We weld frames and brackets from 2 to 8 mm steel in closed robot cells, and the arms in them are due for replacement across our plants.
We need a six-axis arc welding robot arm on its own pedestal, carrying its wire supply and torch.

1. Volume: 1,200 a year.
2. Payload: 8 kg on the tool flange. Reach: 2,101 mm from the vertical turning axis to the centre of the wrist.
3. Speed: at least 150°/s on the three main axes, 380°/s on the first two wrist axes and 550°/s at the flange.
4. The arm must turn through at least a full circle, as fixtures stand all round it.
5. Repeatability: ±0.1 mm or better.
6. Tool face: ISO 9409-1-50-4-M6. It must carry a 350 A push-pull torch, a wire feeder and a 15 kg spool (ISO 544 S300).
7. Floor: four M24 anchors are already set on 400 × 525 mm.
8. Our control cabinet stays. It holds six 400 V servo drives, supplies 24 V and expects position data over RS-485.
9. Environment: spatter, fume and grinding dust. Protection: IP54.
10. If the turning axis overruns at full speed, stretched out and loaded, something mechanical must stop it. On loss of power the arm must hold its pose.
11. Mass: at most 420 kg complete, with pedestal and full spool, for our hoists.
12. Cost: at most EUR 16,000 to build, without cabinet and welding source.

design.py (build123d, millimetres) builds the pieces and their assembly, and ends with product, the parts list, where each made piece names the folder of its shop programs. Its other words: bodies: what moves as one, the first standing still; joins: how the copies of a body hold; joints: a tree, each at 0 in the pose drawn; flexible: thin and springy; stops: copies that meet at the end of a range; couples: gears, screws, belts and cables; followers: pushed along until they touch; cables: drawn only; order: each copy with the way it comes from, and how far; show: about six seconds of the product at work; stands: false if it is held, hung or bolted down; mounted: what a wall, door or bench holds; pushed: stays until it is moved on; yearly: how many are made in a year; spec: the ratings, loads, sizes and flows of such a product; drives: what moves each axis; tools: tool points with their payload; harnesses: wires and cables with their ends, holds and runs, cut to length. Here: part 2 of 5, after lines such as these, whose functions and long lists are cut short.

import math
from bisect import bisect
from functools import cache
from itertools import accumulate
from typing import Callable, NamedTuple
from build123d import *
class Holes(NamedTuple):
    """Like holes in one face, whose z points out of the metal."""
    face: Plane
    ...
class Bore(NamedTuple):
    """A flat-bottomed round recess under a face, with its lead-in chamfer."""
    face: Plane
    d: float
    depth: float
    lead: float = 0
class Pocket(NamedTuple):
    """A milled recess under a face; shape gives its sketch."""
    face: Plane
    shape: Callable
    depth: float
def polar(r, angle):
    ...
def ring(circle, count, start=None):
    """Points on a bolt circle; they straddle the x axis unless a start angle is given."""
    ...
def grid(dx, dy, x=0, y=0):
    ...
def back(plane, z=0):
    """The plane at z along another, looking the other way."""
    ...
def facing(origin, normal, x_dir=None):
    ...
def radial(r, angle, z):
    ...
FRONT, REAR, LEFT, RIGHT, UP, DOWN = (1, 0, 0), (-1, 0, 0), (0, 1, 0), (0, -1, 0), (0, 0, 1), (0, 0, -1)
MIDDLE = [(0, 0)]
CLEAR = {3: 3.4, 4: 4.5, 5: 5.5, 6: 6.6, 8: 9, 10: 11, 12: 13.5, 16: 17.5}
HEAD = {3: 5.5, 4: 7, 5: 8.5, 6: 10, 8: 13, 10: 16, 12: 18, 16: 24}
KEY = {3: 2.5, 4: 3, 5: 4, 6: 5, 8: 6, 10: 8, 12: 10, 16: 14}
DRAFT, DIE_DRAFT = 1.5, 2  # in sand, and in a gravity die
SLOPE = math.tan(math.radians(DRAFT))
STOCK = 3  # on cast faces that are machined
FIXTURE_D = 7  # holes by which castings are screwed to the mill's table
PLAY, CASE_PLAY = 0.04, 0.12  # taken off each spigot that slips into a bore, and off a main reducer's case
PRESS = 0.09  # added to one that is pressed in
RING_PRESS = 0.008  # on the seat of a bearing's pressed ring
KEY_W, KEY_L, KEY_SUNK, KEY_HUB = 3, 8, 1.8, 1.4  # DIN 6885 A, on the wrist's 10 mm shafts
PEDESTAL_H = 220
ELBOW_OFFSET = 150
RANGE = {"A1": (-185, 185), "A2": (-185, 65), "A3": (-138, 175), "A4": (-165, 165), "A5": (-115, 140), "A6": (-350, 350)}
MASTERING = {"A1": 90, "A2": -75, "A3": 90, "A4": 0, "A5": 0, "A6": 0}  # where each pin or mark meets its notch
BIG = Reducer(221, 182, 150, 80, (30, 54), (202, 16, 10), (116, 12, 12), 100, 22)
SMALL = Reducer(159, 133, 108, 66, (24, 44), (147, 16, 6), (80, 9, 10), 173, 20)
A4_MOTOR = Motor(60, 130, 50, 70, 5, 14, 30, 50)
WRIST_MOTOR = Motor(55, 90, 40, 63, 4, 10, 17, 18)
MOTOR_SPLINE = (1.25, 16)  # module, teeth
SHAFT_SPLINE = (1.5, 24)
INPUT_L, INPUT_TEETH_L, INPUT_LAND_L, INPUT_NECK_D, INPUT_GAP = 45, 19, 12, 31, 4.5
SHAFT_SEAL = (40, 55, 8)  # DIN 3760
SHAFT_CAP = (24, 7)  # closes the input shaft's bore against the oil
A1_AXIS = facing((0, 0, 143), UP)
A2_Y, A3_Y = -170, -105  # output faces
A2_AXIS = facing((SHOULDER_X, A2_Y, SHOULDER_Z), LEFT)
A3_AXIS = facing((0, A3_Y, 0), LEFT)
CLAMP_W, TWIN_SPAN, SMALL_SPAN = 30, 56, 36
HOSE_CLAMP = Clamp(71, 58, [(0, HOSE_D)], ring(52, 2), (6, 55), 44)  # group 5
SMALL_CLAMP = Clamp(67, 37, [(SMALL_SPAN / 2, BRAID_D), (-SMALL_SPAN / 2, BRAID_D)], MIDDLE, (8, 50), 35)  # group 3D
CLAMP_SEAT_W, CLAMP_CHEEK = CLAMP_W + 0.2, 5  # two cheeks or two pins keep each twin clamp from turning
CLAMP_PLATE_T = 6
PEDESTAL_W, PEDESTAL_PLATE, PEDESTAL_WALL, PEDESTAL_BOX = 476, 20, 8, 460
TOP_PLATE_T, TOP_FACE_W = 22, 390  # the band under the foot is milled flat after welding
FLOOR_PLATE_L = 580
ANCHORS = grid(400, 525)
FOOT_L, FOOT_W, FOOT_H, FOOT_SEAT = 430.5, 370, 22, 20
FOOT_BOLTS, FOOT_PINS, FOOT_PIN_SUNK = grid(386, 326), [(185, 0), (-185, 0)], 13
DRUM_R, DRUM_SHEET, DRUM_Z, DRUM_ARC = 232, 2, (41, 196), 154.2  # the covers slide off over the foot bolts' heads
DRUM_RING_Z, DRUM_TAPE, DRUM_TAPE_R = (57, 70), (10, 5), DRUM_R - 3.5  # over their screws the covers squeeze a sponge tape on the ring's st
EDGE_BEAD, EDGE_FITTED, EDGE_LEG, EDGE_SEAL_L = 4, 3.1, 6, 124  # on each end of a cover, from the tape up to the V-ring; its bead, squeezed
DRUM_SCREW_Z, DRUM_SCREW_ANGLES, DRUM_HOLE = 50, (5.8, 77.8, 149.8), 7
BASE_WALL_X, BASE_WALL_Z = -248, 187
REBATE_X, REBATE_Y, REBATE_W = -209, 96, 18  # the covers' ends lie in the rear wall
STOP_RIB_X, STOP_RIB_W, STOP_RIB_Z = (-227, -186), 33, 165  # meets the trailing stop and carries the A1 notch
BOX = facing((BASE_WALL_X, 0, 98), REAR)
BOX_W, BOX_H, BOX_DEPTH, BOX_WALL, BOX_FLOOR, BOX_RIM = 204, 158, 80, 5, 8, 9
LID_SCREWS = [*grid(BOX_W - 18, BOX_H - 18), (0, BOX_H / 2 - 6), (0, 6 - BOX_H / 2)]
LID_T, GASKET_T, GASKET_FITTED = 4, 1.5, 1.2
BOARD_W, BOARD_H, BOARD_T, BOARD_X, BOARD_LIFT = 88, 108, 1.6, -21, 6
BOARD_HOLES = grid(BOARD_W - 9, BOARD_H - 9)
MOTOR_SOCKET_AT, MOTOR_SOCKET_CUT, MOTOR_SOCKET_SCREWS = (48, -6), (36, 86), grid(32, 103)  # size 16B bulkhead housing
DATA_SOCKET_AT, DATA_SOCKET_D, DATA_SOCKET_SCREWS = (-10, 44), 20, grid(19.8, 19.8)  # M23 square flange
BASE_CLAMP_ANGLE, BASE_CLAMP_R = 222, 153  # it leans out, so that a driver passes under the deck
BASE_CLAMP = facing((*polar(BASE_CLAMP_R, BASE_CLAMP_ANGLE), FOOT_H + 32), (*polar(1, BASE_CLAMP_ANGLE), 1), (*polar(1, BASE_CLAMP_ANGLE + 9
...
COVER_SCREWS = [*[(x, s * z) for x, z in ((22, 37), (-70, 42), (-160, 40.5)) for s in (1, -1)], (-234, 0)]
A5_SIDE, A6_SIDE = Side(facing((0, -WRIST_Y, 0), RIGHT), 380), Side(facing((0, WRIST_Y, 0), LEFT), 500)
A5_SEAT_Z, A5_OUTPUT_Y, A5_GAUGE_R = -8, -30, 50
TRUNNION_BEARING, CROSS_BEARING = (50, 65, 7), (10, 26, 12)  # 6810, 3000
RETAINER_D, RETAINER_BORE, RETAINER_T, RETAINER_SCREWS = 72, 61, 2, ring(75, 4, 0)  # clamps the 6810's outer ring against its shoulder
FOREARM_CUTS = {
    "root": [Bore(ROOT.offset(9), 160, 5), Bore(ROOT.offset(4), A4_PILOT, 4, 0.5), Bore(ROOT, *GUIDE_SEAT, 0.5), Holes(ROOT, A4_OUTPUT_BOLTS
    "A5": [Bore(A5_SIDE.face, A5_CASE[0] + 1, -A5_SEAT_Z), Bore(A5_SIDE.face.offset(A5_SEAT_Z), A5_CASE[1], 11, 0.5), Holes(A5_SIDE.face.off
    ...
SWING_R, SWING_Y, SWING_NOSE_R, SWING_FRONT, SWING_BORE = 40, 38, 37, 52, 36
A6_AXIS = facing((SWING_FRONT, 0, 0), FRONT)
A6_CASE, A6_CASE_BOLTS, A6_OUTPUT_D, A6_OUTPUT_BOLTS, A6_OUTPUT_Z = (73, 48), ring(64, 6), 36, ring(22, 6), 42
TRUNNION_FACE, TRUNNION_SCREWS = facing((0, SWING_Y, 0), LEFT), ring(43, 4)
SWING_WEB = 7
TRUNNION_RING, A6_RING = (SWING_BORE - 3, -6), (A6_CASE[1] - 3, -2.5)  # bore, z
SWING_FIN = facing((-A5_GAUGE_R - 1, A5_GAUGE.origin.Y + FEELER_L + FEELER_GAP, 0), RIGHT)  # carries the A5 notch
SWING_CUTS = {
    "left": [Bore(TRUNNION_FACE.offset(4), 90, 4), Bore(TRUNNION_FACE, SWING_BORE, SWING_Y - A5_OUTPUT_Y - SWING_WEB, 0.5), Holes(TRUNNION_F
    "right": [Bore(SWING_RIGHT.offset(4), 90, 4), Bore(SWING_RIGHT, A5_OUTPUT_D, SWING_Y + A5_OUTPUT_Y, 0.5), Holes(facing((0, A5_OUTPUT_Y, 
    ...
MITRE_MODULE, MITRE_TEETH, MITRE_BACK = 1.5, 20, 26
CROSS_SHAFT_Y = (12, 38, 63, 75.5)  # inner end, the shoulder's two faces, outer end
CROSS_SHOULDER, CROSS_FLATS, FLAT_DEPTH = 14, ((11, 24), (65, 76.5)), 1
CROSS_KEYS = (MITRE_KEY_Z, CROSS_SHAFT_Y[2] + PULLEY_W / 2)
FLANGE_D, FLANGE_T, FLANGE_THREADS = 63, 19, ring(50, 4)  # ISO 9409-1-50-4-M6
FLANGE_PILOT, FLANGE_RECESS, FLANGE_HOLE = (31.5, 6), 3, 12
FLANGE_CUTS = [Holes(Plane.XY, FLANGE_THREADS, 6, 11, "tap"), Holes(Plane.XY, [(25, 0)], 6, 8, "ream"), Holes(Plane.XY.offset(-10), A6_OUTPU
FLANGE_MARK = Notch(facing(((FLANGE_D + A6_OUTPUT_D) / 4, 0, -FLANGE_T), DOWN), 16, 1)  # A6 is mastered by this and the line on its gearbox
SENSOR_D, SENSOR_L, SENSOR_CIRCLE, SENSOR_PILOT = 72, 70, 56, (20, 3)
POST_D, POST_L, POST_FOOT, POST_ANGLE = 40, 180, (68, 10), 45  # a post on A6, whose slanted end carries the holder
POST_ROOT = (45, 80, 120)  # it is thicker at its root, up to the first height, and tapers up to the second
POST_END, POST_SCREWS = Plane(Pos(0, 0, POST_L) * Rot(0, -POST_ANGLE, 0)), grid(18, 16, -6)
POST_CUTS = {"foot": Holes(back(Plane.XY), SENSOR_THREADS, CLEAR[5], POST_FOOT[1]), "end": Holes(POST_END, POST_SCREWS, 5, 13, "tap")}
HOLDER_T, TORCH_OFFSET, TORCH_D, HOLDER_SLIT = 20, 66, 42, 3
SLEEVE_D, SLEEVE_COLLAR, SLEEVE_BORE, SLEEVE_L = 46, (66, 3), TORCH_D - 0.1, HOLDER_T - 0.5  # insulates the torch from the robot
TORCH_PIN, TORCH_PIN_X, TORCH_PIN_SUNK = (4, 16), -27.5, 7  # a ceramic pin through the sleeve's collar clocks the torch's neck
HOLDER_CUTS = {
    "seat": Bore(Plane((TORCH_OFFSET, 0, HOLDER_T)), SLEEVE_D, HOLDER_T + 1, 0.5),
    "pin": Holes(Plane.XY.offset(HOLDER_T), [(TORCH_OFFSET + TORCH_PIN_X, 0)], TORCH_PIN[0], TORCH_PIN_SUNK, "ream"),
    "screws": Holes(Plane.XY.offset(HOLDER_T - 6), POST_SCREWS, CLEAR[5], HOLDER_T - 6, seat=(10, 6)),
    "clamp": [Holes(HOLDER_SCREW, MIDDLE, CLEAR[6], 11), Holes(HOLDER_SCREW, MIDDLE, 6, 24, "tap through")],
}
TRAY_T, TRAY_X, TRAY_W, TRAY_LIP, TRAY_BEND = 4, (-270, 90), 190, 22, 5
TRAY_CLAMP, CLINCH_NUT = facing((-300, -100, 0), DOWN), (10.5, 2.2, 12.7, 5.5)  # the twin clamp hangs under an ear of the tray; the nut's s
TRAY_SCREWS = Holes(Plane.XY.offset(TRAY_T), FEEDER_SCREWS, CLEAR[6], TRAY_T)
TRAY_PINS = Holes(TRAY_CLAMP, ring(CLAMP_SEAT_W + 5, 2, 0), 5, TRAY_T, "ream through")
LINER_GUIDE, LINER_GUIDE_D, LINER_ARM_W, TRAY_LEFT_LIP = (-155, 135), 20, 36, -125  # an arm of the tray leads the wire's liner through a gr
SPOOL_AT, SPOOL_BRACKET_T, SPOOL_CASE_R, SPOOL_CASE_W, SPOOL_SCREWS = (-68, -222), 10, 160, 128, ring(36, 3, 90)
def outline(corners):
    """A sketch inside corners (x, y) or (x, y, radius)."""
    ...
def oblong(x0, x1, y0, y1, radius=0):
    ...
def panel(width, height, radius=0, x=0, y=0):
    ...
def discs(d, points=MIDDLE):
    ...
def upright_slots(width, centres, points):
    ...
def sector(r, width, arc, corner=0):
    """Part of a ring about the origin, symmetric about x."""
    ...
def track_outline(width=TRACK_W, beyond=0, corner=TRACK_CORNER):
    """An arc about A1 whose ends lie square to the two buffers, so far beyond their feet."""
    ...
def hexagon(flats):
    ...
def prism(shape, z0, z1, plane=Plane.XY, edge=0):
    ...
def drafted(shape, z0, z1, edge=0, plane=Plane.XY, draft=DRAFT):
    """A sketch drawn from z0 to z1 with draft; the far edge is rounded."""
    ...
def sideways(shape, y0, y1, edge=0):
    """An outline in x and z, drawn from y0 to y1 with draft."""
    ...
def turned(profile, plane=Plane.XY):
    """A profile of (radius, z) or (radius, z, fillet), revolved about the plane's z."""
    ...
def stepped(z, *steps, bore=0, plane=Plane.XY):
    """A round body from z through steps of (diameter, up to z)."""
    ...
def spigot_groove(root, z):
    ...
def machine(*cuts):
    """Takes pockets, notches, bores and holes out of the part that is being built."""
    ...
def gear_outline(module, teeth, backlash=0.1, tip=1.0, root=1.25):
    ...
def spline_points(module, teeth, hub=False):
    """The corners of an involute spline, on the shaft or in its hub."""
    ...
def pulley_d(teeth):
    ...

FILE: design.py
def pulley_outline(teeth):
    """The rim of an HTD 5M pulley; the first groove lies on +x."""
    r = pulley_d(teeth) / 2
    groove = lever(GROOVE_R, GROOVE_R + 3 * math.sin(math.radians(GROOVE_FLANK)), (3, 0))
    with BuildSketch() as shape:
        Circle(r)
        with PolarLocations(r - GROOVE_DEPTH + GROOVE_R, teeth):
            add(groove, mode=Mode.SUBTRACT)
        fillet(shape.vertices().filter_by(lambda v: math.hypot(v.X, v.Y) > r - 0.01), GROOVE_TIP)
    return shape.sketch


def key_seat(shaft, z, sunk=KEY_SUNK):
    """The floor of a keyway on the +x side of a shaft."""
    return facing((shaft / 2 - sunk, 0, z), FRONT, UP)


def parallel_key(width=KEY_W, length=KEY_L, press=0):
    with BuildPart() as key:
        with BuildSketch():
            SlotOverall(length, width + press)
        extrude(amount=width)
    return key.part


def keyed_bore(d, width=KEY_W, deep=KEY_HUB):
    return discs(d) + oblong(0, d / 2 + deep, -width / 2, width / 2)


def flowing_section(x, z0, z1, half, fullness):
    """A section across x: 2 is an ellipse, 3 full. Both sides lean in from the parting at y = 0."""
    z, tall, edges = (z0 + z1) / 2, (z1 - z0) / 2, []
    lean = SLOPE * half
    turns = [k * math.pi / 400 for k in range(401)]
    rise = [abs(math.sin(t)) ** (2 / fullness) if 0 < k < 400 else 0 for k, t in enumerate(turns)]
    for wide in (half, -half):
        fine = [Vector(x, wide * r, z + (tall - lean * r) * math.copysign(abs(math.cos(t)) ** (2 / fullness), math.cos(t))) for t, r in zip(turns, rise)]
        run = [0, *accumulate((b - a).length for a, b in zip(fine, fine[1:]))]
        spots = [(bisect(run, s := run[-1] * k / 12) - 1, s) for k in range(1, 12)]
        points = [fine[0], *(fine[i] + (fine[i + 1] - fine[i]) * ((s - run[i]) / (run[i + 1] - run[i])) for i, s in spots), fine[-1]]
        ways = [Vector(0, way * wide, -lean).normalized() * (run[-1] / 12) for way in (1, -1)]
        edges.append(Edge.make_spline(points, ways, parameters=list(range(13)), scale=False))
    return Wire(edges)


def flowing(rows, wall=0, count=16):
    """A smooth body along x through rows; with a wall, the room inside it."""
    steps = [b[0] - a[0] for a, b in zip(rows, rows[1:])]
    rates = [[(v - u) / h for u, v in zip(a, b)] for a, b, h in zip(rows, rows[1:], steps)]
    slopes = [rates[0], *([2 * p * q / (p + q) if p * q > 0 else 0 for p, q in zip(a, b)] for a, b in zip(rates, rates[1:])), rates[-1]]
    sections = []
    for i in range(count):
        s, k = i * sum(steps) / (count - 1), 0
        while k < len(steps) - 1 and s > steps[k]:
            s, k = s - steps[k], k + 1
        t, h = s / steps[k], steps[k]
        x, z0, z1, half, fullness = [(1 + 2 * t) * (1 - t) ** 2 * a + t * (1 - t) ** 2 * h * p + t * t * (3 - 2 * t) * b + t * t * (t - 1) * h * q
                                     for a, b, p, q in zip(rows[k], rows[k + 1], slopes[k], slopes[k + 1])]
        steep = math.hypot(1, (1 - t) * slopes[k][1] + t * slopes[k + 1][1])
        sections.append(flowing_section(x, z0 + wall * steep, z1 - wall, half - wall, fullness))
    return Solid.make_loft(sections)


# ---- Castings, as they leave the foundry

def base_room():
    """The hollow under the A1 seat, through which its bolts are reached."""
    web = A1_AXIS.origin.Z - BIG.web - 2
    return turned([(0, -40), (90, -40), (94, -STOCK), (86, web, 10), (0, web)])


@cache
def base_casting():
    half = [(-252, 100, 8), (-204, 100, 4), (-204, 80, 5), (-220, 48)]
    rear_wall = outline([(c[0], -c[1], *c[2:]) for c in half] + half[::-1])
    top, (step, rim) = A1_AXIS.origin.Z + 6, DRUM_RING_Z
    with BuildPart() as clamp_seat:
        add(drafted(Rot(0, 0, BASE_CLAMP_ANGLE) * panel(90, CLAMP_W + 6, 4, BASE_CLAMP_R - 18), FOOT_H - 2, 81))
        split(bisect_by=BASE_CLAMP, keep=Keep.BOTTOM)
    with BuildPart() as base:
        add(drafted(panel(FOOT_L, FOOT_W, 22), FOOT_H, -STOCK))
        add(drafted(discs(2 * DRUM_R), FOOT_H, 13, 3))
        add(turned([(DRUM_R - 12, FOOT_H), (DRUM_R, FOOT_H), (DRUM_R - 0.7, step), (DRUM_TAPE_R + 0.3, step), (DRUM_TAPE_R, rim, 1), (DRUM_R - 11, rim, 2)]))
        add(turned([(0, FOOT_H), (116, FOOT_H), (104, FOOT_H + 12, 12), (98, top, 4), (0, top)]))
        add(drafted(rear_wall, FOOT_H, 12, 3))
        add(drafted(rear_wall, FOOT_H, BASE_WALL_Z, draft=1))
        add(drafted(Rot(0, 0, 180) * sector(DRUM_R + DRUM_SHEET - 2.5, 5, 48.8), BASE_WALL_Z - 1, DRUM_Z[1]))
        add(drafted(oblong(*STOP_RIB_X, -STOP_RIB_W / 2, STOP_RIB_W / 2, 5), FOOT_H - 2, STOP_RIB_Z + 2, draft=1))
        add(clamp_seat.part)
        add(base_room(), mode=Mode.SUBTRACT)
        add(turned([(112, -5), (154, -5), (152, 12, 5), (114, 12, 5)]), mode=Mode.SUBTRACT)
    return base.part


def case_pocket(axis, g, floor):
    """The cast room for a reducer's case."""
    seat = g.flange_z[1] - STOCK
    return turned([(0, 0), (g.flange_d / 2 + 5, 0), (g.flange_d / 2 + 3.5, seat), (g.spigot_d / 2 - 2.5, seat), (g.spigot_d / 2 - 2.5 - (floor - seat) * SLOPE, floor, 3), (0, floor)], axis)


def column_rooms():
    """What the core between the column's walls takes out: the pockets of the right wall, and the cable way under the hood."""
    inner = -RIGHT_WALL_Y[0] - 1
    return [prism(outline(WALL_POCKET), inner, -GABLE_Y - 14, Plane.XZ), prism(outline(RIB_POCKET), inner, -RIGHT_WALL_Y[1] - 16, Plane.XZ),
            prism(oblong(*CABLE_WAY), -CABLE_WAY_Y, CABLE_WAY_Y, Plane.XZ, CABLE_WAY_R)]


def a1_room():
    ledge = BIG.motor_z - MOTOR_FLANGE_LIP[1] - STOCK
    return turned([(0, 0), (BIG.spigot_d / 2 - STOCK, 20), (BIG.spigot_d / 2 - STOCK, BIG.length - 4), (MOTOR_FLANGE_D / 2 - STOCK, ledge - 2),
                   (MOTOR_FLANGE_CORED / 2, ledge), (MOTOR_FLANGE_CORED / 2, BIG.motor_z + 1), (0, BIG.motor_z + 8)], A1_AXIS)


@cache
def column_casting():
    low, high = DECK_Z
    fall = 260 * DECK_SLOPE
    boss_top = A1_AXIS.origin.Z + BIG.motor_z - 1
    ring_z = [y - A2_Y for y in RING_Y]
    *pockets, cable_way = column_rooms()
    with BuildPart() as deck:
        add(turned([(0, low - 2), (DECK_R, low - 2), (DECK_R, high - 10, 6), (DECK_R - 14, high + 2), (0, high + 2)]))
        add(prism(outline([(-260, low + fall), (0, low), (260, low + fall), (260, high - fall), (0, high), (-260, high - fall)]), -260, 260, Plane.YZ), mode=Mode.INTERSECT)
    with BuildPart() as column:
        add(sideways(outline(RIGHT_WALL), *RIGHT_WALL_Y, 9))
        add(sideways(outline(GABLE), RIGHT_WALL_Y[1] + 12, GABLE_Y, 6))
        add(pockets, mode=Mode.SUBTRACT)
        add([sideways(oblong(*lug, 6), RIGHT_WALL_Y[0], y, 3) for lug, y in ((REAR_LUG, LUG_Y), (FRONT_LUG, LUG_Y), (COUPLING_LUG, COUPLING_Y - 18), (SLING_LUG, RIGHT_WALL_Y[1] - 2))])
        add(sideways(Pos(A2_GAUGE_AT) * lever(18, 22, polar(-38, -MASTERING["A2"])), RIGHT_WALL_Y[0], RIGHT_WALL_Y[1] + 2, 3))
        add(turned([(0, ring_z[1]), (RING_R - 2.5, ring_z[1], 6), (RING_R, ring_z[0] - 2), (RING_R - 2, ring_z[0]), (0, ring_z[0])], A2_AXIS))
        add([case_pocket(A2_AXIS, BIG, BIG.motor_z - MOTOR_FLANGE_LIP[1] - STOCK), drafted(discs(MOTOR_FLANGE_CORED), BIG.length, BIG.motor_z, plane=A2_AXIS)], mode=Mode.SUBTRACT)
        add(deck.part)
        add(turned([(0, 205), (116, 205), (105, boss_top, 6), (0, boss_top)]))
        add([sideways(outline(HOOD), 0, y, 6) for y in (HOOD_Y, -HOOD_Y)])
        add([sideways(oblong(*HOOD_PLINTH, 9), 0, y, 6) for y in (HOOD_PLINTH_Y, -HOOD_PLINTH_Y)])
        add([sideways(outline(LEFT_WALL), *LEFT_WALL_Y, 5), sideways(oblong(*EYE_LUG, 7), LEFT_WALL_Y[0], 139, 3)])
        add(drafted(discs(76), -8, 2, plane=SPOOL_PAD))
        add([prism(panel(CLAMP_W + 4, HOSE_CLAMP.length + 4, 8), -23, 0, FRONT_CLAMP), prism(panel(18, HOSE_CLAMP.length, 8), -LOOP_PAD_T, -10, LOOP_CLAMP)])
        add(sideways(discs(2 * LEFT_WINDOW[2], [LEFT_WINDOW[:2]]), LEFT_WALL_Y[1] + 1, LEFT_WALL_Y[0] - 1), mode=Mode.SUBTRACT)
        add([cable_way, a1_room()], mode=Mode.SUBTRACT)
        add(drafted(discs(DECK_BOSS_D), -10, 0, 2, DECK_SEAL))
    return column.part


def link_beam(wall=0):
    """The link arm's beam, with a wide bevel on its outer edges and a narrow one on its inner; with a wall, the room inside."""
    sections = []
    for x, inner, outer, half in LINK_ROWS:
        inner, outer, half, ease = inner - wall, outer + wall, half - wall, 0.55 * wall
        side = [(inner - 2, half - 12 + ease, 8), (inner - 14 + ease, half, 8), (outer + 22 - ease, half, 8), (outer + 2, half - 20 + ease, 8)]
        sections.append(Plane.YZ.offset(x) * outline([(inner, 0), *side, (outer, 0), *[(y, -z, r) for y, z, r in side[::-1]]]))
    with BuildPart() as beam:
        loft(sections)
    return beam.part


def link_hubs():
    """Their joint faces fall off to both sides of the parting."""
    roof = prism(outline([(-130, -100), (130, -100), (130, 5.5 - 130 * DECK_SLOPE), (0, 5.5), (-130, 5.5 - 130 * DECK_SLOPE)]), -130, 130, Plane.YZ)
    return [axis.location * (turned([(0, -high), (r, 5 - high, 18), (r, 6), (0, 6)]) & roof) for axis, _, r, _, high in LINK_HUBS]


def link_mouths():
    """The slanted openings through which the hoses enter and leave; they are the core's prints."""
    with BuildPart() as mouths:
        add([drafted(outline(corners), 0, z) for corners in LINK_MOUTHS for z in (92, -92)])
    return mouths.part


def link_arches():
    """They pass through the outer wall, beside the hose clamps."""
    return [prism(outline([(x, -half), (crown, -half, r), (crown, half, r), (x, half)]), 20, 85, Plane.XZ.offset(-face.origin.Y)) for (x, crown, half, r), face in zip(LINK_ARCHES, LINK_CLAMPS)]


def link_cups():
    return [turned([(0, -high - 28), (cup, -high - 16), (cup - 4, -g.web - 2, 6), (0, -g.web - 2)], axis) for axis, g, _, cup, high in LINK_HUBS]


def link_horns():
    """The two horns, and the pad that ties the larger into its hub."""
    pad = outline([(100, A2_Y - 22), (A2_HORN_R + 62, A2_Y - 22), (A2_HORN_R + 32, A2_Y - 4, 20), (100, A2_Y - 4)])
    return [*(drafted(pad, 0, z) for z in (36, -36)),
            *(turned([(0, 0), (r + 5, 0), (r, 22), (r, tip - root + 2), (0, tip - root + 2.9)], facing((x, root, 0), LEFT)) for x, root, tip, r in LINK_HORNS)]


@cache
def link_room():
    with BuildPart() as room:
        add(link_beam(LINK_WALL))
        add(prism(outline([(x, -z) for x, z in LINK_ROOM_PLAN] + LINK_ROOM_PLAN[::-1]), 0, 320, Plane.XZ), mode=Mode.INTERSECT)
        add([turned([(0, -60), (26, -60), (24, CLAMP_CHEEK), (0, CLAMP_CHEEK)], face) for face in LINK_CLAMPS], mode=Mode.SUBTRACT)
        add([stepped(-g.web - 2, (2 * cup - 16, 0), plane=axis) for axis, g, _, cup, _ in LINK_HUBS], mode=Mode.SUBTRACT)
        add(link_cups())
        add(link_arches())
    return room.part


@cache
def link_panel():
    """The sunk field follows the beam's outer face and narrows with it."""
    with BuildPart() as field:
        add(drafted(oblong(*LINK_PANEL, 16), -LINK_ROWS[1][2], -LINK_ROWS[3][2], 0, Plane.XZ, 12))
        add(Pos(0, LINK_PANEL_DEPTH) * link_beam(), mode=Mode.SUBTRACT)
    return field.part


@cache
def link_skin():
    a2_hub, a3_hub = link_hubs()
    with BuildPart() as skin:
        add(link_beam())
        add(link_mouths(), mode=Mode.SUBTRACT)
        add(a2_hub)
        fillet(skin.edges(Select.NEW).filter_by(lambda e: abs(e.center().Z) > LINK_ROWS[0][3] - 2), LINK_BLEND)
        add(a3_hub)
    return skin.part


@cache
def link_casting():
    with BuildPart() as link:
        add(link_skin())
        add(link_panel(), mode=Mode.SUBTRACT)
        for horn in link_horns():
            add(horn)
        add(link_room(), mode=Mode.SUBTRACT)
    return link.part


def a3_room():
    return case_pocket(A3_AXIS, SMALL, SMALL.motor_z - 19)


@cache
def elbow_skin():
    top, middle = SMALL.motor_z + STOCK, -A3_Y
    buffer, gauge = A3_BUFFER_AT, Pos(*A3_GAUGE_AT) * lever(11, 11, polar(42, MASTERING["A3"]))
    lug = outline([(70, buffer[1] - 34), (buffer[0] + 20, buffer[1] - 10, 14), (buffer[0] + 10, buffer[1] + 21, 14), (60, buffer[1] + 4)])
    rib = Pos(*polar(BARREL_R + BARREL_RIB_H - 8, BARREL_RIB_ANGLE)) * lever(8, 14, polar(-14, BARREL_RIB_ANGLE))
    with BuildPart() as skin:
        add(flowing(ELBOW_ROWS))
        add(turned([(0, 8), (BARREL_R - 2.5, 8, 2), (BARREL_R, middle), (BARREL_R - 1.8, top), (0, top)], A3_AXIS))
        add(turned([(0, -COLLAR_L - 30), (COLLAR_R - 20, -COLLAR_L - 30), (COLLAR_R, -COLLAR_L, 12), (COLLAR_R, STOCK), (0, STOCK)], A4_AXIS))
        add([sideways(oblong(x - 15, x + 15, FEEDER_PAD_ROOT - 8, FEEDER_PAD_Z + STOCK + 1), 0, y) for x in FEEDER_PADS for y in (40, -40)])
        add([sideways(lug, 0, A3_BUFFER.origin.Y), sideways(lug, 0, 16, 5), sideways(gauge, 0, A3_BUFFER.origin.Y), sideways(gauge, 0, 6)])
        add([sideways(rib, 0, y, 4) for y in BARREL_RIB_Y])
        add([sideways(oblong(*FLANK_RIB), 0, s * FLANK_RIB_Y, 5) for s in (1, -1)])
        add(sideways(panel(32, 46, 5, GAUGE_PAD.origin.X, ELBOW_OFFSET), COLLAR_R - 14, GAUGE_PAD.origin.Y + STOCK))
        add(a3_room(), mode=Mode.SUBTRACT)
    return skin.part


@cache
def elbow_room():
    with BuildPart() as room:
        add(flowing(ELBOW_ROWS, ELBOW_WALL))
        add(prism(oblong(ELBOW_REAR + 18, ELBOW_FRONT - 26, -100, 100), -60, 320), mode=Mode.INTERSECT)
        add(stepped(0, (2 * BARREL_R - 8, 72), (2 * BARREL_R - 36, 138), (2 * BARREL_R - 16, 200), plane=A3_AXIS), mode=Mode.SUBTRACT)
        add([prism(oblong(x - 13, x + 13, FEEDER_PAD_ROOT, FEEDER_PAD_Z + 15, 5), -50, 50, Plane.XZ) for x in FEEDER_PADS], mode=Mode.SUBTRACT)
        add(stepped(-34, (A4_PILOT - 2 * STOCK, 10), plane=A4_AXIS))
        add(prism(lever(45, 32, (0, -A4_CENTRES)), -26, 10, TAIL))
    return room.part


def cheek_outline(inset=0):
    """The outline of the wrist's cheeks: round about A5, and round again at the tail."""
    return lever(FORK_R - inset, WRIST_TAIL_R - inset, (WRIST_TAIL_X, 0))


def wrist_body():
    with BuildPart() as wrist:
        loft([Plane.XZ.offset(y) * cheek_outline(-swell) for y, swell in WRIST_BELLY])
        mirror(about=Plane.XZ)
    return wrist.part


@cache
def forearm_skin():
    with BuildPart() as skin:
        add(flowing(FOREARM_ROWS))
        add(turned([(0, -ROOT_T - 5), (50, -ROOT_T - 5), (ROOT_R + 2, -ROOT_T - 2), (ROOT_R + 2, 4 + STOCK), (0, 4 + STOCK)], ROOT))
        add(wrist_body())
        add([drafted(oblong(*span), STOCK + 1, -deep, 4, A6_SIDE.face) for span, deep in CHEEK_POCKETS], mode=Mode.SUBTRACT)
    return skin.part


def scoops(wall=0):
    return [Rot(0, s * RANGE["A5"][1], 0) * prism(discs(2 * (SCOOP_R + wall)), 60, 180, Plane.YZ) for s in (1, -1)]


def fork_gap():
    with BuildPart() as gap:
        add(prism(oblong(FORK_BACK, 90, -FORK_GAP / 2, FORK_GAP / 2, FORK_THROAT_R), -70, 70))
        add(scoops())
    return gap.part


@cache
def forked_skin():
    with BuildPart() as skin:
        add(forearm_skin())
        add(fork_gap(), mode=Mode.SUBTRACT)
        fillet(skin.edges(Select.NEW), FORK_EDGE_R)
    return skin.part


def wrist_opening(side, grow=0):
    """A motor's window; on the A5 side it runs on into the hand hole."""
    (long, wide, corner), (x0, x1, z0, z1, r) = WINDOW, HAND_HOLE
    with BuildSketch() as shape:
        add(panel(long + 2 * grow, wide + 2 * grow, corner, side.motor_x))
        if side is A5_SIDE:
            add(oblong(x0 - grow, x1, z0 - grow, z1 + grow, r))
    return shape.sketch


@cache
def forearm_room():
    with BuildPart() as room:
        add(prism(cheek_outline(3), -WRIST_ROOM_Y, WRIST_ROOM_Y, Plane.XZ, 10))
        split(bisect_by=facing((FORK_BACK - FOREARM_WALL + 0.5, 0, 0), REAR))
        add(scoops(FOREARM_WALL - 1), mode=Mode.SUBTRACT)
        add(flowing(FOREARM_ROWS, FOREARM_WALL))
        split(bisect_by=back(ROOT, -28))
        add(stepped(-36, (GUIDE_BORE, STOCK), (A4_PILOT - 2 * STOCK, 12), plane=ROOT))
        add([prism(wrist_opening(side), -24, 10, side.face) for side in (A5_SIDE, A6_SIDE)])
        add(prism(panel(36, 22, 5, TIE_BRIDGE_X, TIE_BRIDGE_Y - 7) - panel(18, 22, 3, TIE_BRIDGE_X, TIE_BRIDGE_Y), -4, 4), mode=Mode.SUBTRACT)
    return room.part


def swing_room():
    floor = A5_OUTPUT_Y + SWING_WEB + 2 - SWING_Y
    return turned([(0, floor), (SWING_BORE / 2 - 4, floor, 4), (SWING_BORE / 2 - 1.5, 4), (0, 4)], TRUNNION_FACE)


def nose_room():
    return turned([(0, -32), (SWING_BORE / 2 - 4, -32, 4), (SWING_BORE / 2 - 2.5, 5), (SWING_BORE / 2 - 1, 130), (0, 130)], A6_AXIS)


@cache
def swing_casting():
    wide = SWING_Y + 2
    with BuildPart() as swing:
        add([drafted(discs(2 * SWING_R + 2), 0, y, 5, Plane.XZ, DIE_DRAFT) for y in (wide, -wide)])
        add(turned([(0, -SWING_FRONT), (SWING_NOSE_R, -SWING_FRONT), (SWING_NOSE_R, 2), (0, 5)], A6_AXIS))
        add([drafted(oblong(-A5_GAUGE_R - 4, -30, -6, 6, 3), 0, y, 0, Plane.XZ, DIE_DRAFT) for y in (1 - SWING_FIN.origin.Y, -4)])
        add([swing_room(), nose_room()], mode=Mode.SUBTRACT)
    return swing.part


def box_room():
    return drafted(panel(BOX_W - 19 - 2 * BOX_WALL, BOX_H - 19 - 2 * BOX_WALL, 13), BOX_DEPTH + 3, BOX_FLOOR + 1, 3)


@cache
def box_casting():
    parting = BOX_DEPTH - BOX_RIM
    with BuildPart() as box:
        add(drafted(panel(BOX_W, BOX_H, 12), BOX_DEPTH + 2, parting))
        add(drafted(panel(BOX_W - 19, BOX_H - 19, 18), parting, -2))
        fillet(box.faces().filter_by(Plane.XY).sort_by(Axis.Z)[1].inner_wires()[0].edges(), 1.5)
        add(box_room(), mode=Mode.SUBTRACT)
    return box.part


def flutes(points, spine, width, top, floor):
    """Round-bottomed grooves from a cover's top down to its screws; each opens away from the nearest point of the spine, a rectangle x0, x1, y0, y1."""
    grooves, wide = [], width + 2 * (top - floor) * math.tan(math.radians(DIE_DRAFT))
    for x, y in points:
        out = Vector(x - min(max(x, spine[0]), spine[1]), y - min(max(y, spine[2]), spine[3])).normalized()
        with BuildSketch() as slot:
            SlotCenterPoint(Vector(x, y) + out * 6, (x, y), wide)
        grooves.append(drafted(slot.sketch, top, floor, draft=DIE_DRAFT))
    return grooves


def cover_room():
    with BuildPart() as room:
        add(drafted(cheek_outline(COVER_INSET + COVER_WALL), -2, COVER_H - COVER_WALL, COVER_DOME - COVER_WALL, draft=DIE_DRAFT))
        add(flutes(COVER_SCREWS, (WRIST_TAIL_X, 0, 0, 0), 12.5, COVER_H, -3), mode=Mode.SUBTRACT)
        add([drafted(discs(CLEAR[4] - 0.1, [at]), -2, 6) for at in COVER_SCREWS])
    return room.part


def cover_casting():
    with BuildPart() as cover:
        add(drafted(cheek_outline(COVER_INSET), -COVER_STOCK, COVER_H, COVER_DOME, draft=DIE_DRAFT))
        add([cover_room(), *flutes(COVER_SCREWS, (WRIST_TAIL_X, 0, 0, 0), HEAD[4] + 1, COVER_H + 1, COVER_SEAT)], mode=Mode.SUBTRACT)
    return cover.part

def tail_flutes(wall, floor):
    x, y = TAIL_SIZE[0] / 2 - TAIL_CORNER, TAIL_SIZE[1] / 2 - TAIL_CORNER
    return flutes(TAIL_COVER_SCREWS, (-x, x, -y - TAIL_DROP, y - TAIL_DROP), FLUTE_W + 2 * wall, TAIL_COVER_L + 1, floor)


def tail_cover_room():
    with BuildPart() as room:
        add(drafted(tail_outline(TAIL_COVER_WALL), -2, TAIL_COVER_L - TAIL_COVER_WALL, TAIL_COVER_DOME - TAIL_COVER_WALL, draft=DIE_DRAFT))
        add(tail_flutes(TAIL_COVER_WALL, -3), mode=Mode.SUBTRACT)
    return room.part


def tail_cover_casting():
    boss, high = TAIL_COVER_BOSS
    with BuildPart() as cover:
        add(drafted(tail_outline(), -COVER_STOCK, TAIL_COVER_L, TAIL_COVER_DOME, draft=DIE_DRAFT))
        add(drafted(discs(boss), TAIL_COVER_L - 3, TAIL_COVER_L + high + COVER_STOCK, draft=DIE_DRAFT))
        add([tail_cover_room(), *tail_flutes(0, TAIL_COVER_LUG)], mode=Mode.SUBTRACT)
    return cover.part


# ---- Made pieces

def make_base():
    with BuildPart() as base:
        add(base_casting())
        split(bisect_by=Plane.XY)
        split(bisect_by=back(BOX))
        add(prism(upright_slots(REBATE_W, 200, [(s * (REBATE_Y + REBATE_W / 2), DRUM_Z[0] + 100) for s in (1, -1)]), BASE_WALL_X, REBATE_X, Plane.YZ), mode=Mode.SUBTRACT)
        machine(BASE_CUTS)
    return base.part


def make_column():
    with BuildPart() as column:
        add(column_casting())
        add(stepped(DECK_Z[0] - 1, (2 * DECK_R + 4, SEAL_TRACK_Z), bore=2 * SEAL_TRACK_R), mode=Mode.SUBTRACT)
        machine(COLUMN_CUTS)
    return column.part


def make_link_arm():
    with BuildPart() as link:
        add(link_casting())
        machine(LINK_CUTS)
    return link.part


def make_elbow_housing():
    with BuildPart() as housing:
        add(elbow_skin())
        add(elbow_room(), mode=Mode.SUBTRACT)
        split(bisect_by=back(TAIL))
        add([prism(panel(50, 120, x=x), 0, 10, FEEDER_PAD) for x in FEEDER_PADS], mode=Mode.SUBTRACT)
        machine(ELBOW_CUTS)
    return housing.part


def make_forearm():
    with BuildPart() as forearm:
        add(forked_skin())
        add(forearm_room(), mode=Mode.SUBTRACT)
        add([prism(cheek_outline(-10), 0, 12, side.face) for side in (A5_SIDE, A6_SIDE)], mode=Mode.SUBTRACT)
        add(turned([(ROOT_SEAT_R, -ROOT_T - 6), (90, -ROOT_T - 6), (90, 10), (ROOT_R, 10), (ROOT_R, -ROOT_T), (ROOT_SEAT_R, -ROOT_T)], ROOT), mode=Mode.SUBTRACT)
        machine(FOREARM_CUTS)
    return forearm.part


def make_swing_housing():
    with BuildPart() as swing:
        add(swing_casting())
        machine(SWING_CUTS)
    return swing.part


def make_connector_box():
    with BuildPart() as box:
        add(box_casting())
        split(bisect_by=Plane.XY)
        split(bisect_by=back(Plane.XY, BOX_DEPTH))
        machine(BOX_CUTS)
    return box.part


COVER_HOLES = Holes(Plane.XY.offset(COVER_SEAT), COVER_SCREWS, CLEAR[4], COVER_SEAT)


def make_wrist_cover():
    """One casting serves both cheeks."""
    with BuildPart() as cover:
        add(cover_casting())
        split(bisect_by=Plane.XY)
        machine(COVER_HOLES)
    return cover.part


def plate(shape, thickness, *holes):
    """A flat piece: an outline less its cut-outs."""
    with BuildPart() as piece:
        extrude(shape, thickness, dir=UP)
        for hole in holes:
            extrude(hole, thickness, dir=UP, mode=Mode.SUBTRACT)
    return piece.part


def lever(r0, r1, at):
    """The outline round two circles, the first at the origin."""
    way = math.degrees(math.atan2(at[1], at[0]))
    side = math.degrees(math.acos((r0 - r1) / math.hypot(*at)))
    near, far = [polar(r0, way + a) for a in (side, 180, -side)], [Vector(at) + Vector(polar(r1, way + a)) for a in (-side, 0, side)]
    with BuildSketch() as shape:
        with BuildLine():
            ThreePointArc(*near)
            Line(near[2], far[0])
            ThreePointArc(*far)
            Line(far[2], near[0])
        make_face()
    return shape.sketch


def make_floor_plate():
    return plate(panel(PEDESTAL_W, FLOOR_PLATE_L, 20), PEDESTAL_PLATE, discs(26, ANCHORS), panel(380, 380, 40))


TOP_PLATE_CUTS = [Holes(Plane.XY.offset(TOP_PLATE_T), FOOT_BOLTS, 16, TOP_PLATE_T, "tap through"), Holes(Plane.XY.offset(TOP_PLATE_T), FOOT_PINS, 12, FOOT_PIN_SUNK, "ream")]
TOP_PLATE_FIXTURE = Holes(Plane.XY.offset(TOP_PLATE_T + STOCK), grid(120, TOP_FACE_W + 30), FIXTURE_D, TOP_PLATE_T + STOCK)


def make_top_plate():
    with BuildPart() as top:
        extrude(panel(PEDESTAL_W, PEDESTAL_W, 12), TOP_PLATE_T + STOCK)
        add(prism(panel(PEDESTAL_W, TOP_FACE_W), TOP_PLATE_T, TOP_PLATE_T + STOCK), mode=Mode.SUBTRACT)
        extrude(discs(180), TOP_PLATE_T, mode=Mode.SUBTRACT)
        machine(TOP_PLATE_CUTS, TOP_PLATE_FIXTURE)
    return top.part


def make_pedestal_wall():
    return plate(oblong(0, PEDESTAL_BOX - PEDESTAL_WALL, 0, PEDESTAL_H - PEDESTAL_PLATE - TOP_PLATE_T), PEDESTAL_WALL)


BLOCK_T = TRACK_DEPTH + KEEPER_DEPTH - 2 * TRACK_PLAY


def block_outlines():
    """The stop block's head, which runs in the deck, and its dog."""
    return sector(TRACK_R, TRACK_W - 2 * TRACK_PLAY, BLOCK_ARC, 2), sector(DOG_R, DOG_W, DOG_ARC, 1)


def make_stop_block():
    head, dog = block_outlines()
    with BuildPart() as block:
        extrude(head, BLOCK_T, dir=DOWN)
        extrude(dog, DOG_L, dir=UP)
    return block.part


KEEPER_CUTS = {
    "channel": Pocket(back(Plane.XY), track_outline, KEEPER_DEPTH),
    "slot": Pocket(Plane.XY.offset(KEEPER_T), lambda: sector(DOG_R, DOG_W + 1.5, DOG_ARC + 2 * (BLOCK_TRAVEL + CRUSH_ARC) + 2, TRACK_CORNER), KEEPER_T - KEEPER_DEPTH + 0.5),
    "screws": Holes(Plane.XY.offset(KEEPER_SEAT), KEEPER_SCREWS, CLEAR[6], KEEPER_SEAT, seat=(HEAD[6] + 1, KEEPER_T - KEEPER_SEAT)),
    "buffers": [Holes(back(face, -KEEPER_END), MIDDLE, CLEAR[5], KEEPER_END) for face in TRACK_ENDS],
}


def keeper_outline():
    return track_outline(KEEPER_W, KEEPER_END)


def make_stop_keeper():
    """The lower part of the trailing stop's track: a channel whose ends back the buffers. The dog hangs through its slot."""
    with BuildPart() as keeper:
        extrude(keeper_outline(), KEEPER_T, dir=UP)
        chamfer(keeper.edges().group_by(Axis.Z)[-1], KEEPER_EDGE)
        machine(KEEPER_CUTS)
    return keeper.part


CLAMP_PLATE_THREADS = Holes(Plane.XY.offset(CLAMP_PLATE_T), HOSE_CLAMP.holes, 6, CLAMP_PLATE_T, "tap through")


def make_clamp_plate():
    with BuildPart() as strap:
        extrude(panel(CLAMP_W, HOSE_CLAMP.length, 5), CLAMP_PLATE_T)
        machine(CLAMP_PLATE_THREADS)
    return strap.part


GAUGE_BAR_HOLES = [Holes(Plane.XY.offset(GAUGE_BAR_T), GAUGE_BAR_SCREWS, CLEAR[6], GAUGE_BAR_T, "countersunk", sink=13.5), Holes(Plane.XY.offset(GAUGE_BAR_T), [(GAUGE_BAR_L, 0)], 8, GAUGE_BAR_T, "tap through")]


def make_gauge_bar():
    with BuildPart() as bar:
        extrude(outline([(-13, -21, 4), (13, -21, 4), (GAUGE_BAR_L + 12, -11, 6), (GAUGE_BAR_L + 12, 11, 6), (13, 21, 4), (-13, 21, 4)]), GAUGE_BAR_T)
        machine(GAUGE_BAR_HOLES)
    return bar.part


def make_base_cover():
    """One half of the drum round the A1 cable loop, symmetric about x."""
    r, middle = DRUM_R, DRUM_SCREW_ANGLES[1]
    with BuildPart() as cover:
        revolve(Plane.XZ.rotated((0, 0, -DRUM_ARC / 2)) * oblong(r, r + DRUM_SHEET, *DRUM_Z), Axis.Z, DRUM_ARC)
        machine([Holes(radial(r + DRUM_SHEET, a - middle, DRUM_SCREW_Z), MIDDLE, DRUM_HOLE, 3) for a in DRUM_SCREW_ANGLES])
    return cover.part


LID_THREADS = [Holes(Plane.XY.offset(LID_T), [(x + at[0], y + at[1]) for x, y in screws], m, LID_T, "tap through")
               for at, screws, m in ((MOTOR_SOCKET_AT, MOTOR_SOCKET_SCREWS, 4), (DATA_SOCKET_AT, DATA_SOCKET_SCREWS, 3))]


def make_connector_plate():
    with BuildPart() as lid:
        add(plate(panel(BOX_W, BOX_H, 12), LID_T, discs(CLEAR[4], LID_SCREWS), panel(*MOTOR_SOCKET_CUT, 3, *MOTOR_SOCKET_AT), discs(DATA_SOCKET_D + 0.5, [DATA_SOCKET_AT])))
        machine(LID_THREADS)
    return lid.part


def make_box_gasket():
    return plate(panel(BOX_W, BOX_H, 12), GASKET_T, panel(BOX_W - 28, BOX_H - 28, 14), discs(CLEAR[4], LID_SCREWS))


def make_resolver_board():
    return plate(panel(BOARD_W, BOARD_H), BOARD_T, discs(3.2, BOARD_HOLES))


def make_motor_flange():
    lip, high = MOTOR_FLANGE_LIP
    with BuildPart() as flange:
        add(stepped(-MOTOR_FLANGE_T, (MOTOR_FLANGE_D + PRESS, -high), (lip - 0.5, 0)))
        chamfer(flange.edges().filter_by(GeomType.CIRCLE).group_by(SortBy.RADIUS)[-1].sort_by(Axis.Z)[-1], 0.5)
        add([prism(panel(lip, 40, y=s * (MOTOR_FLANGE_FLATS / 2 + 20)), -high, 0) for s in (1, -1)], mode=Mode.SUBTRACT)
        machine(MOTOR_FLANGE_CUTS)
    return flange.part


def make_input_shaft():
    """Takes the motor's spline in its bore and drives the reducer by its outer teeth; the lip seal runs on its land."""
    land, r = INPUT_L - INPUT_LAND_L, SHAFT_SEAL[0] / 2
    with BuildPart() as shaft:
        add(turned([(0, 0), (INPUT_NECK_D / 2, 0), (INPUT_NECK_D / 2, land), (r - 0.5, land), (r, land + 0.5), (r, INPUT_L - 1), (r - 0.5, INPUT_L), (0, INPUT_L)]))
        extrude(gear_outline(*SHAFT_SPLINE), INPUT_TEETH_L)
        extrude(outline(spline_points(*MOTOR_SPLINE, hub=True)), INPUT_L, mode=Mode.SUBTRACT)
        machine(Bore(back(Plane.XY), *SHAFT_CAP, 0.5))
    return shaft.part


def tail_outline(inset=0):
    return panel(TAIL_SIZE[0] - 2 * inset, TAIL_SIZE[1] - 2 * inset, TAIL_CORNER - inset, 0, -TAIL_DROP)


TAIL_COVER_END = Plane.XY.offset(TAIL_COVER_L + TAIL_COVER_BOSS[1])
TAIL_COVER_CUTS = {
    "screws": Holes(back(Plane.XY), [(x, -y) for x, y in TAIL_COVER_SCREWS], CLEAR[4], TAIL_COVER_LUG),
    "boss": Bore(TAIL_COVER_END.offset(COVER_STOCK), TAIL_COVER_BOSS[0] + 4, COVER_STOCK), "gland": Holes(TAIL_COVER_END, MIDDLE, GLAND_M, 9, "tap through", fine=1.5),
}


def make_tail_cover():
    with BuildPart() as cover:
        add(tail_cover_casting())
        split(bisect_by=Plane.XY)
        machine(TAIL_COVER_CUTS)
    return cover.part


def make_tail_gasket():
    with BuildPart() as gasket:
        with BuildSketch():
            add(tail_outline(-0.5))
            add(tail_outline(TAIL_COVER_WALL + 0.5), mode=Mode.SUBTRACT)
            add(discs(13, TAIL_COVER_SCREWS))
            add(discs(CLEAR[4], TAIL_COVER_SCREWS), mode=Mode.SUBTRACT)
        extrude(amount=GASKET_T)
    return gasket.part


def make_a4_motor_plate():
    with BuildPart() as tail:
        extrude(tail_outline(), TAIL_T)
        chamfer(tail.edges().group_by(Axis.Z)[-1], TAIL_EDGE)
        machine(TAIL_CUTS)
    return tail.part


A4_PULLEY_L = A4_PULLEY_W + 2 * A4_PULLEY_Z
A4_JOURNAL_L = A4_BEARING[2] + A4_PULLEY_L
A4_PULLEY_BORE = A4_BEARING[0] - 0.06  # warmed to 120 C, it slides on to its shoulder


def make_a4_shaft():
    """A tube from the pulley at the elbow's tail to the gearbox, whose two keys its slots take."""
    journal, body, nose = (A4_BEARING[0] + RING_PRESS) / 2, A4_SHAFT_D / 2, (A4_SHAFT_NOSE - PLAY) / 2
    with BuildPart() as shaft:
        add(turned([(A4_BORE / 2, 0), (journal - 0.5, 0), (journal, 0.5), (journal, A4_JOURNAL_L), (body, A4_JOURNAL_L), (body, A4_SHAFT_L - A4_NOSE_L), (nose, A4_SHAFT_L - A4_NOSE_L),
                    (nose, A4_SHAFT_L - 0.5), (nose - 0.5, A4_SHAFT_L), (A4_BORE / 2, A4_SHAFT_L)]))
        add(prism(panel(70, A4_DOG[0]), A4_SHAFT_L - A4_DOG[1], A4_SHAFT_L), mode=Mode.SUBTRACT)
    return shaft.part


def make_a4_pulley():
    """Its hub stands between the bearing and the shaft's shoulder."""
    (flange, thick), top = A4_PULLEY_FLANGE, A4_PULLEY_W + A4_PULLEY_Z
    with BuildPart() as pulley:
        extrude(pulley_outline(A4_TEETH), A4_PULLEY_W)
        add(stepped(-A4_PULLEY_Z, (A4_PULLEY_HUB, A4_PULLEY_W), (flange, A4_PULLEY_W + thick), (A4_PULLEY_HUB, top)))
        machine(Bore(Plane.XY.offset(top), A4_PULLEY_BORE, A4_PULLEY_L, 0.5))
    return pulley.part


def make_a4_motor_pulley():
    (hub, high), (flange, thick) = A4_MOTOR_HUB, A4_MOTOR_FLANGE
    with BuildPart() as pulley:
        extrude(pulley_outline(A4_MOTOR_TEETH), A4_PULLEY_W)
        add(stepped(-high, (hub, -thick), (flange, 0)))
        add(prism(keyed_bore(A4_MOTOR.shaft, A4_KEY[0], A4_KEY[3]), -high, A4_PULLEY_W), mode=Mode.SUBTRACT)
    return pulley.part


def make_pulley_disc():
    """Draws the A4 motor's pulley against the shaft's shoulder."""
    return plate(discs(A4_DISC[0]), A4_DISC[1], discs(CLEAR[5]))


NUT_BAR_THREADS = Holes(Plane.XY.offset(NUT_BAR_T), [at for at in A4_MOTOR_SCREWS if at[0] > 0], 5, NUT_BAR_T, "tap through")


def nut_bar_outline(play=0, travel=0):
    """About the motor's axis."""
    half = (NUT_BAR_L + travel) / 2 + play
    return oblong(NUT_BAR_SPAN[0] - play, NUT_BAR_SPAN[1] + play, -half, half, 5 + play)


def make_nut_bar():
    """Hollowed on its inner side, so that the motor's pulley passes."""
    with BuildPart() as bar:
        extrude(nut_bar_outline(), NUT_BAR_T)
        extrude(discs(A4_MOTOR_FLANGE[0] + 3), NUT_BAR_T, mode=Mode.SUBTRACT)
        machine(NUT_BAR_THREADS)
    return bar.part


GUIDE_SPIGOT, GUIDE_JOURNAL = GUIDE_SEAT[0] + 0.05, GUIDE_BEARING[0] - 0.02


def make_guide_tube():
    """Keeps the wrist's wires off the A4 shaft. It is pressed into the forearm, and its tail runs in a bearing in the A4 motor plate."""
    bore, spigot, body, journal, neck = GUIDE_BORE / 2, GUIDE_SPIGOT / 2, GUIDE_D / 2, GUIDE_JOURNAL / 2, GUIDE_L - GUIDE_JOURNAL_L
    return turned([(bore, 0), (spigot - 0.5, 0), (spigot, 0.5), (spigot, GUIDE_SEAT[1] + 1), (body, GUIDE_SEAT[1] + 1), (body, neck - 2), (journal, neck),
                   (journal, GUIDE_L - 1.2), (journal - 0.7, GUIDE_L), (bore, GUIDE_L)])


SLIDE_SINKS = Holes(Plane.XY.offset(SLIDE_T), ring(WRIST_MOTOR.circle, 4), CLEAR[4], SLIDE_T, "countersunk", sink=9)


def make_motor_slide():
    """Carries a wrist motor; its slots set the belt's tension."""
    with BuildPart() as slide:
        with BuildSketch():
            RectangleRounded(*SLIDE_SIZE)
            Circle(WRIST_MOTOR.pilot / 2 + 0.2, mode=Mode.SUBTRACT)
            with Locations(*SLIDE_SCREWS):
                SlotCenterToCenter(SLIDE_TRAVEL, CLEAR[4], mode=Mode.SUBTRACT)
        extrude(amount=SLIDE_T)
        machine(SLIDE_SINKS)
    return slide.part


PULLEY_SCREW = Holes(facing((0, pulley_d(PULLEY_TEETH) / 2, PULLEY_W / 2), LEFT), MIDDLE, 4, 14.5, "tap through")


def make_pulley():
    """A key carries the torque; the set screw holds the pulley along its shaft."""
    with BuildPart() as pulley:
        extrude(pulley_outline(PULLEY_TEETH), PULLEY_W)
        extrude(discs(PULLEY_FLANGE_D), PULLEY_FLANGE_T)
        extrude(keyed_bore(WRIST_MOTOR.shaft), PULLEY_W, dir=UP, mode=Mode.SUBTRACT)
        machine(PULLEY_SCREW)
    return pulley.part


def make_wrist_gasket():
    with BuildPart() as gasket:
        with BuildSketch():
            add(cheek_outline(COVER_INSET - 0.5))
            add(cheek_outline(COVER_INSET + COVER_WALL), mode=Mode.SUBTRACT)
            add(discs(10.5, COVER_SCREWS))
            add(discs(CLEAR[4], COVER_SCREWS), mode=Mode.SUBTRACT)
        extrude(amount=GASKET_T)
    return gasket.part


def make_bearing_retainer():
    with BuildPart() as retainer:
        with BuildSketch() as shape:
            Circle(RETAINER_D / 2)
            add(discs(8.5, RETAINER_SCREWS))
            fillet(shape.vertices().filter_by(lambda v: abs(math.hypot(v.X, v.Y) - RETAINER_D / 2) < 0.01), 2)
            add([discs(RETAINER_BORE), discs(CLEAR[3], RETAINER_SCREWS)], mode=Mode.SUBTRACT)
        extrude(amount=RETAINER_T)
    return retainer.part


TRUNNION_L, TRUNNION_BORE = 21.5, 21
TRUNNION_JOURNAL = TRUNNION_BEARING[0] - 0.01  # g5: it slides in its bearing, and the A5 gearbox alone locates the axis
TRUNNION_HOLES = Holes(Plane.XY.offset(TRUNNION_L), TRUNNION_SCREWS, CLEAR[3], TRUNNION_L)


def make_trunnion():
    """The swing housing's left journal; it holds the A6 cross shaft's bearing."""
    _, seat, wide = CROSS_BEARING
    with BuildPart() as trunnion:
        add(stepped(-wide, (SWING_BORE - PLAY, 0), (TRUNNION_JOURNAL, TRUNNION_L), bore=TRUNNION_BORE))
        rims = trunnion.edges().filter_by(GeomType.CIRCLE).group_by(Axis.Z)
        chamfer([rims[k].sort_by(SortBy.RADIUS)[-1] for k in (0, 1)], 0.5)
        add(spigot_groove(*TRUNNION_RING), mode=Mode.SUBTRACT)
        machine(Bore(back(Plane.XY, -wide), seat - RING_PRESS, wide, 0.5), TRUNNION_HOLES)
    return trunnion.part


def make_cross_shaft():
    inner, low, high, outer = CROSS_SHAFT_Y
    d = CROSS_BEARING[0]
    with BuildPart() as shaft:
        add(stepped(inner, (d - 0.02, MITRE_BACK), (d + RING_PRESS / 2, low), (CROSS_SHOULDER, high), (d - 0.02, outer)))
        ends = shaft.edges().filter_by(GeomType.CIRCLE).sort_by(Axis.Z)
        chamfer([ends[0], ends[-1]], 0.5)
        add([prism(oblong(-d, d, d / 2 - FLAT_DEPTH, d), *span) for span in CROSS_FLATS], mode=Mode.SUBTRACT)
        add([key_seat(d, z).location * parallel_key() for z in CROSS_KEYS], mode=Mode.SUBTRACT)
    return shaft.part


def make_tool_flange():
    with BuildPart() as flange:
        extrude(discs(FLANGE_D), -FLANGE_T)
        chamfer(flange.edges().filter_by(GeomType.CIRCLE), 0.5)
        machine(Bore(Plane.XY, FLANGE_HOLE, FLANGE_T), Bore(Plane.XY, *FLANGE_PILOT, 0.5), Bore(back(Plane.XY, -FLANGE_T), A6_OUTPUT_D, FLANGE_RECESS, 0.5), FLANGE_CUTS, FLANGE_MARK)
    return flange.part


def make_torch_post():
    root, straight, tapered = POST_ROOT
    (foot, high), r, pilot, deep = POST_FOOT, POST_D / 2, (SENSOR_PILOT[0] - PLAY) / 2, SENSOR_PILOT[1]
    with BuildPart() as post:
        add(turned([(0, -deep), (pilot - 0.5, -deep), (pilot, 0.5 - deep), (pilot, 0), (foot / 2, 0), (foot / 2, high - 0.5), (foot / 2 - 0.5, high), (root / 2 + 1, high),
                    (root / 2, high + 2), (root / 2, straight), (r, tapered), (r, POST_L + r - 1), (0, POST_L + r - 1)]))
        split(bisect_by=POST_END, keep=Keep.BOTTOM)
        machine(POST_CUTS)
    return post.part


def holder_outline():
    with BuildSketch() as shape:
        add(lever(31, 31, (TORCH_OFFSET, 0)))
        add(oblong(TORCH_OFFSET, TORCH_OFFSET + 48, -12, 12, 3))
        fillet(shape.vertices().filter_by(lambda v: abs(abs(v.Y) - 12) < 0.01 and v.X < TORCH_OFFSET + 30), 7)
    return shape.sketch


def make_torch_holder():
    with BuildPart() as holder:
        extrude(holder_outline(), HOLDER_T)
        extrude(oblong(TORCH_OFFSET, TORCH_OFFSET + 50, -HOLDER_SLIT / 2, HOLDER_SLIT / 2), HOLDER_T, mode=Mode.SUBTRACT)
        machine(HOLDER_CUTS)
    return holder.part


SLEEVE_HOLE = Holes(Plane.XY.offset(SLEEVE_COLLAR[1]), [(TORCH_PIN_X, 0)], TORCH_PIN[0] + 0.2, SLEEVE_COLLAR[1])


def make_torch_sleeve():
    r, (collar, high) = (SLEEVE_D - PLAY) / 2, SLEEVE_COLLAR
    with BuildPart() as sleeve:
        add(turned([(SLEEVE_BORE / 2, -SLEEVE_L), (r - 0.5, -SLEEVE_L), (r, 0.5 - SLEEVE_L), (r, 0), (collar / 2, 0), (collar / 2, high), (SLEEVE_BORE / 2, high)]))
        machine(SLEEVE_HOLE)
    return sleeve.part


def liner_arm():
    x, y = LINER_GUIDE
    half, root = LINER_ARM_W / 2, TRAY_W / 2 - TRAY_BEND - TRAY_T
    return outline([(x - 3 * half, root), (x + half, root), (x + half, y + half, half - 2), (x - half, y + half, half - 2)]) - discs(LINER_GUIDE_D, [LINER_GUIDE])


def clamp_ear():
    x, y, _ = TRAY_CLAMP.origin
    root, side, tip = TRAY_X[0], TRAY_BEND + TRAY_T - TRAY_W / 2, y - SMALL_CLAMP.length / 2 - 1.5
    return outline([(root, 30), (x - 26, -30, 20), (x - 26, tip, 8), (x + 26, tip, 8), (x + 26, side), (root, side)]) - discs(CLINCH_NUT[0], [(x, y)])


def make_feeder_tray():
    w, t, r = TRAY_W / 2, TRAY_T, TRAY_BEND
    side = [(w, 0, r + t), (w, TRAY_LIP), (w - t, TRAY_LIP), (w - t, t, r)]
    with BuildPart() as tray:
        add(prism(outline(side + [(-c[0], *c[1:]) for c in side[::-1]]), *TRAY_X, Plane.YZ))
        add(prism(oblong(TRAY_X[0], TRAY_LEFT_LIP, w - r - t, w), 0, TRAY_LIP), mode=Mode.SUBTRACT)
        extrude(liner_arm() + clamp_ear(), t, dir=UP)
        machine(Holes(Plane.XY.offset(t), FEEDER_PAD_SCREWS, CLEAR[8], t), TRAY_SCREWS, TRAY_PINS)
    return tray.part


def make_spool_bracket():
    return plate(lever(40, 45, SPOOL_AT), SPOOL_BRACKET_T, discs(CLEAR[10], SPOOL_PAD_SCREWS), discs(CLEAR[8], [(x + SPOOL_AT[0], y + SPOOL_AT[1]) for x, y in SPOOL_SCREWS]))


# ---- Bought pieces

def cap_screw(m, length):
    with BuildPart() as screw:
        add(turned([(0, -length), (0.42 * m, -length), (m / 2, 0.08 * m - length), (m / 2, 0), (HEAD[m] / 2, 0), (HEAD[m] / 2, 0.9 * m), (HEAD[m] / 2 - 0.09 * m, m), (0, m)]))
        add(prism(hexagon(KEY[m]), 0.45 * m, m), mode=Mode.SUBTRACT)
    return screw.part


def button_screw():
    with BuildPart() as screw:
        add(turned([(0, -10), (3, -10), (3, 0), (5.25, 0), (5.25, 0.5), (4.5, 2, 2), (2.2, 3.3), (0, 3.3)]))
        add(prism(hexagon(4), 1.2, 4), mode=Mode.SUBTRACT)
    return screw.part


def countersunk_screw(m, length, key):
    with BuildPart() as screw:
        add(turned([(0, -length), (m / 2, -length), (m / 2, -0.62 * m), (1.12 * m, 0), (0, 0)]))
        add(prism(hexagon(key), -0.45 * m, 0), mode=Mode.SUBTRACT)
    return screw.part


def grub(d, length, key):
    with BuildPart() as screw:
        extrude(discs(d), -length)
        extrude(hexagon(key), -min(key, length / 2), mode=Mode.SUBTRACT)
    return screw.part


def dowel(d, length):
    with BuildPart() as pin:
        extrude(discs(d), length)
        chamfer(pin.edges().filter_by(GeomType.CIRCLE), d / 10)
    return pin.part


def diamond_pin(d, length, sunk, press):
    """Its head is relieved along x, toward the round dowel or the pilot that it works with."""
    with BuildPart() as pin:
        add([dowel(d, length), stepped(2, (d + press, sunk))])
        add(prism(discs(d + 2) - outline([(3 * d / 8, 0), (0, 2 * d / 3), (-3 * d / 8, 0), (0, -2 * d / 3)]), sunk, length), mode=Mode.SUBTRACT)
    return pin.part


def o_ring_bore(g):
    return g.spigot_d - 5

def o_ring(bore, cord=3):
    with BuildPart() as seal:
        Torus((bore + cord) / 2, cord / 2)
    return seal.part


def drum_tape():
    (wide, thick), half = DRUM_TAPE, DRUM_SCREW_ANGLES[1] + DRUM_ARC / 2
    with BuildPart() as tape:
        revolve(Plane.XZ.rotated((0, 0, -half)) * oblong(DRUM_TAPE_R, DRUM_TAPE_R + thick, 0, wide), Axis.Z, 2 * half)
    return tape.part


def edge_seal():
    """Its legs grip the sheet, whose edge lies at y = 0."""
    r, grip = EDGE_BEAD / 2, DRUM_SHEET / 2 - 0.1
    with BuildPart() as seal:
        with BuildSketch():
            add(outline([(-r, -EDGE_LEG), (r, -EDGE_LEG), (r, EDGE_FITTED, 1.5), (-r, EDGE_FITTED, 1.5)]))
            add(oblong(-grip, grip, -EDGE_LEG, 0), mode=Mode.SUBTRACT)
        extrude(amount=EDGE_SEAL_L)
    return seal.part


def deck_seal():
    """Flange and lip hold it both ways. Its gel closes round each cable; drawn with one bore"""
    (seat, long), (lip, high) = DECK_SEAL_SEAT, DECK_SEAL_LIP
    return stepped(-long - high, (lip, -long), (seat + 2, 0), DECK_SEAL_FLANGE, bore=JACKETS_D)


def cable_clip():
    """A cushioned P-clip, DIN 3016, round a size 17 conduit."""
    r, wide = CLIP_BORE / 2 + CLIP_T, 14
    with BuildPart() as clip:
        add(prism(oblong(-wide / 2, wide / 2, -7, CLIP_REACH, 3) - discs(CLEAR[6]), 0, CLIP_T))
        add(stepped(-wide / 2, (2 * r, wide / 2), bore=CLIP_BORE, plane=facing((0, CLIP_REACH, r + 0.2), FRONT)))
    return clip.part


def cable_gland(bore):
    """Its slit insert has a hole for each cable; drawn with one bore"""
    with BuildPart() as gland:
        add(turned([(0, -GLAND_THREAD_L), (GLAND_M / 2, -GLAND_THREAD_L), (GLAND_M / 2, GLAND_H, 4), (0, GLAND_H)]))
        add([prism(hexagon(36), z0, z1) for z0, z1 in ((0, 5), (9, 19))])
        extrude(discs(bore), GLAND_H, mode=Mode.SUBTRACT)
        machine(Bore(back(Plane.XY, -GLAND_THREAD_L), 25, GLAND_THREAD_L + 9, 1))
    return gland.part
